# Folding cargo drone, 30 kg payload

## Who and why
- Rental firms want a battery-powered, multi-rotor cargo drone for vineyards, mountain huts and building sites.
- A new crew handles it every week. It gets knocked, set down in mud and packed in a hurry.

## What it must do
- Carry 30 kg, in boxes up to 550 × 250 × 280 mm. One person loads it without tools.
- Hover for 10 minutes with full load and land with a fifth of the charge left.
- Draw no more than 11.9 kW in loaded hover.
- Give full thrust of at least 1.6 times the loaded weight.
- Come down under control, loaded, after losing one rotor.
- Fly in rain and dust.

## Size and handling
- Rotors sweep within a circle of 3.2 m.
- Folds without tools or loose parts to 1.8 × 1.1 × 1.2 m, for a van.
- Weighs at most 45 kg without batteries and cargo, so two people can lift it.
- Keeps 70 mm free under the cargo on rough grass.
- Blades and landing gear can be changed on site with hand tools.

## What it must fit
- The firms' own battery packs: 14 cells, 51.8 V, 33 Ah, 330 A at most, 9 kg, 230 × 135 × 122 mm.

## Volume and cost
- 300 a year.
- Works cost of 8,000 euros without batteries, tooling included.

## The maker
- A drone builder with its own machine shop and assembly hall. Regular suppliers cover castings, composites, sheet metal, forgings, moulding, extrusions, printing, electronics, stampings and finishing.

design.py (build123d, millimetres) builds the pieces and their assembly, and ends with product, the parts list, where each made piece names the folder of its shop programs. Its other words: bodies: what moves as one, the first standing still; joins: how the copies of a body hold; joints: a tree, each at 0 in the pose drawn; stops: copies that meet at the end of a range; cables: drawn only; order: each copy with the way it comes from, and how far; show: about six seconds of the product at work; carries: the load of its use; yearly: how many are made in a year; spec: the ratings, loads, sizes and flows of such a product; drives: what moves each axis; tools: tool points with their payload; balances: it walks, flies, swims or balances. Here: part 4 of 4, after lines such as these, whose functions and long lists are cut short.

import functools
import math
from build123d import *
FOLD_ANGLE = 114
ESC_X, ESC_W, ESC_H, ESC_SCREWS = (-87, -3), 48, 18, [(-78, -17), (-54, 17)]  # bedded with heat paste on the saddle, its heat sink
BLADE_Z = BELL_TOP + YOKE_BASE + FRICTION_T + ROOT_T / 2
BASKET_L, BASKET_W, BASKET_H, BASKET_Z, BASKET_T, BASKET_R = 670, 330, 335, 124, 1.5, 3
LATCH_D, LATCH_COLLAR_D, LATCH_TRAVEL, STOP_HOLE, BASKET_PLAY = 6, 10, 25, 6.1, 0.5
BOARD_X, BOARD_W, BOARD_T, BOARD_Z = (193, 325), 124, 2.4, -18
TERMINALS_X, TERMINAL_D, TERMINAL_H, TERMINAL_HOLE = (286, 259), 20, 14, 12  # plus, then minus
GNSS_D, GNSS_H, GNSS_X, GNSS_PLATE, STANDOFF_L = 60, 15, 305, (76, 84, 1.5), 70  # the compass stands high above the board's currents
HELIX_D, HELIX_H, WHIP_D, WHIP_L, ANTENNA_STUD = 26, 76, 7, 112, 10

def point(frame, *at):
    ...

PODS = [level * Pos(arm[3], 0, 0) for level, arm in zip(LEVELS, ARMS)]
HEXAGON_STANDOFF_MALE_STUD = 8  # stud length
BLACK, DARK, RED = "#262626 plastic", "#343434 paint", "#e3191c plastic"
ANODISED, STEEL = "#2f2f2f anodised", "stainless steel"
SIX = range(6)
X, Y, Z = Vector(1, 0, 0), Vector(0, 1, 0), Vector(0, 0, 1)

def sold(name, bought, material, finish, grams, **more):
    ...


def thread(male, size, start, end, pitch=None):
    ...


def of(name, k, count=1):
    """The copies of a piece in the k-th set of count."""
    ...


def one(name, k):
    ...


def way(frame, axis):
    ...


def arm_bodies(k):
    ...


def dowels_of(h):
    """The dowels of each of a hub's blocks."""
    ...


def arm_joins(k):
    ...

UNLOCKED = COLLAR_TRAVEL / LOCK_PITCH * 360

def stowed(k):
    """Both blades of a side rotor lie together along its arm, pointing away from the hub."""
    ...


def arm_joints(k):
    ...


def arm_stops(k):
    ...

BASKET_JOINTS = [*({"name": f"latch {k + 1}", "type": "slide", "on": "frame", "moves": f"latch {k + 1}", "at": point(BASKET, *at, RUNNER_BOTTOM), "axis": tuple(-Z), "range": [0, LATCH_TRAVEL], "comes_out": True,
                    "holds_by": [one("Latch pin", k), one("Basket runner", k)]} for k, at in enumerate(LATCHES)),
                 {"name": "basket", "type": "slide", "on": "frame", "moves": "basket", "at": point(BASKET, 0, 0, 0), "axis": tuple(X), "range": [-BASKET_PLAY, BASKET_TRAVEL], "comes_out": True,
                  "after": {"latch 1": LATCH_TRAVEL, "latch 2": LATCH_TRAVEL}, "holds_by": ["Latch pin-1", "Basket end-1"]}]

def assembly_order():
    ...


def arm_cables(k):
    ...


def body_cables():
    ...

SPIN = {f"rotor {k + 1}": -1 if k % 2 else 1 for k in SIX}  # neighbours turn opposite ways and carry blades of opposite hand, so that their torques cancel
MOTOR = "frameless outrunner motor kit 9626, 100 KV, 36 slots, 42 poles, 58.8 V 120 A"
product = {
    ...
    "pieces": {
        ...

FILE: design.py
        **sold("Fold bush", "wrapped composite bush 8 x 10 x 15", "mild steel strip with sintered bronze and PTFE lining", "tin-plated steel", 3.2),
        **sold("Brake washer", "friction washer 8.2 x 16 x 2, moulded brake lining", "phenolic laminate", "#4a4036 plastic", 0.6),
        **sold("Thrust bush", "flanged bush 8 x 12 x 12, flange 16 x 2, turned from solid bronze CuSn8", "bronze", "bronze", 8.1),
        **sold("Disc springs", "disc spring stack, 12 x DIN 2093 group 1, 20 x 8.2 x 0.9 nested in sixes, on a steel spacer sleeve 8.2 x 16 x 6.4, together 18.4 free, 5.7 kN at 17.6", "spring steel", "blackened steel", 29.6),
        **sold("Lead anchor", "slit rubber cable bush 12 x 37.4 x 20", "rubber EPDM", "black rubber", 22),
        **sold("Stator", MOTOR, "electrical steel and copper", "copper", 660),
        **sold("Magnet ring", MOTOR, "steel and neodymium magnets", "zinc steel", 230),
        **sold("Shaft washer", "thick hardened washer 8.4 x 16 x 4", "steel", "zinc steel", 4.6),
        **sold("Shaft spacer", "spacer sleeve 12 x 16 x 9", "stainless steel", STEEL, 6.2),
        **sold("Blade bush", "wrapped composite bush 12 x 14 x 12", "mild steel strip with sintered bronze and PTFE lining", "tin-plated steel", 3.68),
        **sold("Friction washer", "acetal washer 12.5 x 24 x 1", "acetal", "#303030 plastic", 0.5),
        **sold("Wave washer", "wave spring washer 24 x 12.5 x 0.3, 150 N at 0.7", "stainless spring steel", STEEL, 0.8),
        **sold("Pivot sleeve", "spacer sleeve 6.4 x 12 f7 x 16", "stainless steel", STEEL, 10.1),
        **sold("Speed controller", "potted field-oriented speed controller, 14 cells 58.8 V 120 A, with phase socket and 5 V lamp output", "aluminium and potting resin", ANODISED, 140,
               threads=[thread(False, 3, (x, y, 0), (x, y, 6)) for x, y in ESC_SCREWS]),
        **sold("Phase plug", "motor connector, three poles, keyed cable plug, 75 A, 150 A peak", "nylon and gold-plated brass", BLACK, 12),
        **sold("Battery", "lithium polymer battery pack, 14 cells 51.8 V 33 Ah, 10 C, with 400 A fuse, protection board and thermistor", "lithium polymer cells", "#222222 plastic", 9000),
        **sold("Battery strap", "hook-and-loop strap 50 x 1.5", "polyester webbing", "#3a3a3a plastic", 45, flexible=True),
        **sold("Battery socket", "anti-spark battery connector, two poles, panel socket, 180 A, 400 A peak", "nylon and gold-plated brass", BLACK, 38),
        **sold("Battery plug", "anti-spark battery connector, two poles, cable plug with boot, 180 A, 400 A peak", "nylon and gold-plated brass", "#3a3a3a plastic", 46),
        **sold("Rotor socket", "connector XT120, board socket, 60 A, 120 A peak", "nylon and gold-plated brass", "#f0b400 plastic", 12),
        **sold("Rotor plug", "connector XT120, cable plug, 60 A, 120 A peak", "nylon and gold-plated brass", "#f0b400 plastic", 12),
        **sold("Power terminal", "solder-in board terminal M8, 350 A", "brass", "tin-plated steel", 33, threads=[thread(False, 8, (0, 0, TERMINAL_H), (0, 0, -BOARD_T - 1))]),
        **sold("Ring lug", "long-barrel crimp cable lug 6 AWG, M8", "copper", "tin-plated steel", 7),
        **sold("Flight controller", "flight controller with gyros, accelerometers and barometer, 5 V 5 W", "aluminium", ANODISED, 90),
        **sold("Power module", "power module with fuse, 58.8 V in, 5 V 5 A out", "aluminium", ANODISED, 45),
        **sold("Radio receiver", "radio receiver 2.4 GHz, 5 V 1 W", "ABS", BLACK, 25),
        **sold("Satellite receiver", "satellite receiver for two antennas, with heading output and compass, 5 V 1 W", "ABS", BLACK, 45),
        **sold("Positioning antenna", "helical satellite antenna with M5 stud", "ABS", DARK, 30, threads=[thread(True, 5, (0, 0, 0), (0, 0, -ANTENNA_STUD))]),
        **sold("Radio antenna", "rod antenna 2.4 GHz with M5 stud", "TPE", BLACK, 12, threads=[thread(True, 5, (0, 0, 0), (0, 0, -ANTENNA_STUD))]),
        **sold("Standoff", "male-female hexagon standoff M3 x 70 + 8, 5.5 across flats, brass", "brass", "brass", 15.7,
               threads=[thread(True, 3, (0, 0, -0.75), (0, 0, -HEXAGON_STANDOFF_MALE_STUD)), thread(False, 3, (0, 0, STANDOFF_L), (0, 0, STANDOFF_L - 6))]),
        **sold("Lead bush", "silicone tube 11 x 14.4, 7 long", "silicone", "black rubber", 0.6),
        **sold("Nose seal", "self-adhesive closed-cell EPDM foam tape 8 x 5, 880 long", "foam", "#2a2a2a rubber", 4.5),
        **sold("Tail seal", "self-adhesive closed-cell EPDM foam tape 8 x 5, 740 long", "foam", "#2a2a2a rubber", 3.8),
        **sold("Harness clamp", "self-adhesive cable clamp, opening 10 x 21", "PA6", BLACK, 1.5),
        **sold("Battery pad", "self-adhesive foam rubber sheet 230 x 272 x 2", "foam", "#2a2a2a rubber", 20),
        **sold("Elbow sleeve", "foam rubber tube 27 x 44, 170 long", "foam", "#2a2a2a rubber", 22),
    },
    "bodies": {"frame": ["Hub tub-1"], **{name: copies for k in SIX for name, copies in arm_bodies(k).items()},
               "basket": [*of("Basket half", 0, 2), *of("Basket end", 0, 2), *of("Basket hook", 0, 2), "Basket keel-1"], "latch 1": ["Latch pin-1"], "latch 2": ["Latch pin-2"]},
    "joins": [*(join for k in SIX for join in arm_joins(k)),
              *([one("Board insert", k), one("Hub tub", k // 4), "press"] for k in range(8)),  # knurled and set with heat
              *([dowel, block, "press"] for h in (0, 1) for block, dowels in dowels_of(h).items() for dowel in dowels),
              *([one("Basket nut", k), one("Basket runner", k // 2), "press"] for k in range(4)),
              *([one("Runner glide", k), one("Basket runner", k), "glue"] for k in (0, 1)),
              *([one("Power terminal", k), one("Distribution board", k // 2), "solder"] for k in range(4)),
              *([one("Rotor socket", k), one("Distribution board", k // 3), "solder"] for k in SIX),
              *([one("Rotor plug", k), one("Rotor socket", k), "press"] for k in SIX),  # held by sprung pins and pulled by hand
              *([one("Battery plug", k), one("Battery socket", k), "press"] for k in (0, 1)),  # held by sprung pins and pulled by hand
              *([one("Elbow sleeve", k), one("Leg", k), "press"] for k in range(4)),
              *([name, "Nose deck-1", "glue"] for name in ("Flight controller-1", "Power module-1", "Radio receiver-1")),  # adhesive pads
              ["Satellite receiver-1", "Receiver plate-1", "glue"], ["Battery pad-1", "Battery tray-1", "glue"], ["Nose seal-1", "Nose deck-1", "glue"], ["Tail seal-1", "Tail deck-1", "glue"],
              *([one("Harness clamp", k), one("Bay rail", k // 2), "glue"] for k in range(4)),
              *(["Battery strap-1", name, "tie"] for name in ("Battery-1", "Battery-2", "Battery tray-1")),  # closed by hook and loop
              *([one("Basket hook", k), one("Basket half", k), "weld"] for k in (0, 1)),
              *([half, other, "weld"] for half in of("Basket half", 0, 2) for other in ("Basket keel-1", *of("Basket end", 0, 2)))],  # TIG, stitched
    "joints": [*(joint for k in SIX for joint in arm_joints(k)), *BASKET_JOINTS],
    "stops": [*(stop for k in SIX for stop in arm_stops(k)), {"joint": "basket", "at": -BASKET_PLAY, "between": ["Basket end-2", "Stop screw-1"]}],

    # A propeller lifts 260 N at 4000 rpm and takes 10.4 N m: six lift 1.85 times the loaded weight.
    # Hovering takes 3.7 N m empty, and with 30 kg 5.6 N m at 2940 rpm: 86 % of the rated torque and 74 % of the rated copper loss.
    "drives": [{"joint": f"rotor {k + 1}", "by": [one("Stator", k), one("Magnet ring", k)], "rated": 6.5, "peak": 11.5, "speed": 24000, "brake": False} for k in SIX],
    "tools": [{"on": "Basket half-1", "at": (0, 0, BASKET_Z + BASKET_H / 2), "payload_kg": 30}],
    "carries": [{"on": of("Basket half", 0, 2), "newtons": 300}],
    # Main rail, 51.8 V (58.8 V full), 230 A in loaded hover and 580 A at full thrust: two fused packs in parallel, 6 AWG pairs to the anti-spark sockets and on to the tail board's terminals;
    #   from these a 6 AWG pair along the left rail takes half of it to the nose board's (115 A; a burst of 290 A warms it 2.6 K a second). Pulling the two battery plugs cuts everything; the radio disarms the motors.
    # Motors, 38 A in loaded hover and 120 A peak each: a 125 A fuse and an XT120 socket on the hub's board (tail: rotors 3, 4, 5; nose: 6, 1, 2), a 10 AWG pair in the arm's coiled cable to the
    #   speed controller, and three 10 AWG phase leads from its plug up to the stator. No brakes and no encoders.
    # Throttle: a lead from each speed controller to a header on its board, and from each board a four-pin extension to the flight controller.
    # Lamps, 5 V 0.1 A each: from the speed controller to the lamp board.
    # Avionics rail, 5 V 5 A: a 5 A fuse and a header on the nose board, power module, flight controller; from there the radio receiver (two rod antennas) and the satellite receiver (two helical antennas).
    "cables": [*(lead for k in SIX for lead in arm_cables(k)), *body_cables()],
    "order": assembly_order(),
    "show": [{"move": {name: 1080 * s for name, s in SPIN.items()}, "seconds": 2.5, "steady": True},
             {"move": {"latch 1": LATCH_TRAVEL, "latch 2": LATCH_TRAVEL}, "seconds": 0.3}, {"move": {"basket": BASKET_L / 2 + 15}, "seconds": 0.7}, {"move": {"basket": 0}, "seconds": 0.6},
             {"move": {"latch 1": 0, "latch 2": 0}, "seconds": 0.3},
             {"move": {**{f"lock {k + 1}": UNLOCKED for k in SIX}, **{name: at for k in SIX for name, at in stowed(k).items()}}, "seconds": 1},
             {"move": {f"fold {k + 1}": FOLD_ANGLE for k in (0, 2, 3, 4)}, "seconds": 1},
             {"move": {f"fold {k + 1}": FOLD_ANGLE for k in (1, 5)}, "seconds": 1}],
    "spec": {"grams": 49000, "volts": 51.8, "watts": 11900,
             "loads": [{"on": one("Blade yoke", k), "newtons": 260, "way": way(PODS[k], Z), "at": point(PODS[k], 0, 0, BLADE_Z)} for k in (0, 1)]},  # full thrust on an end and a side arm
}
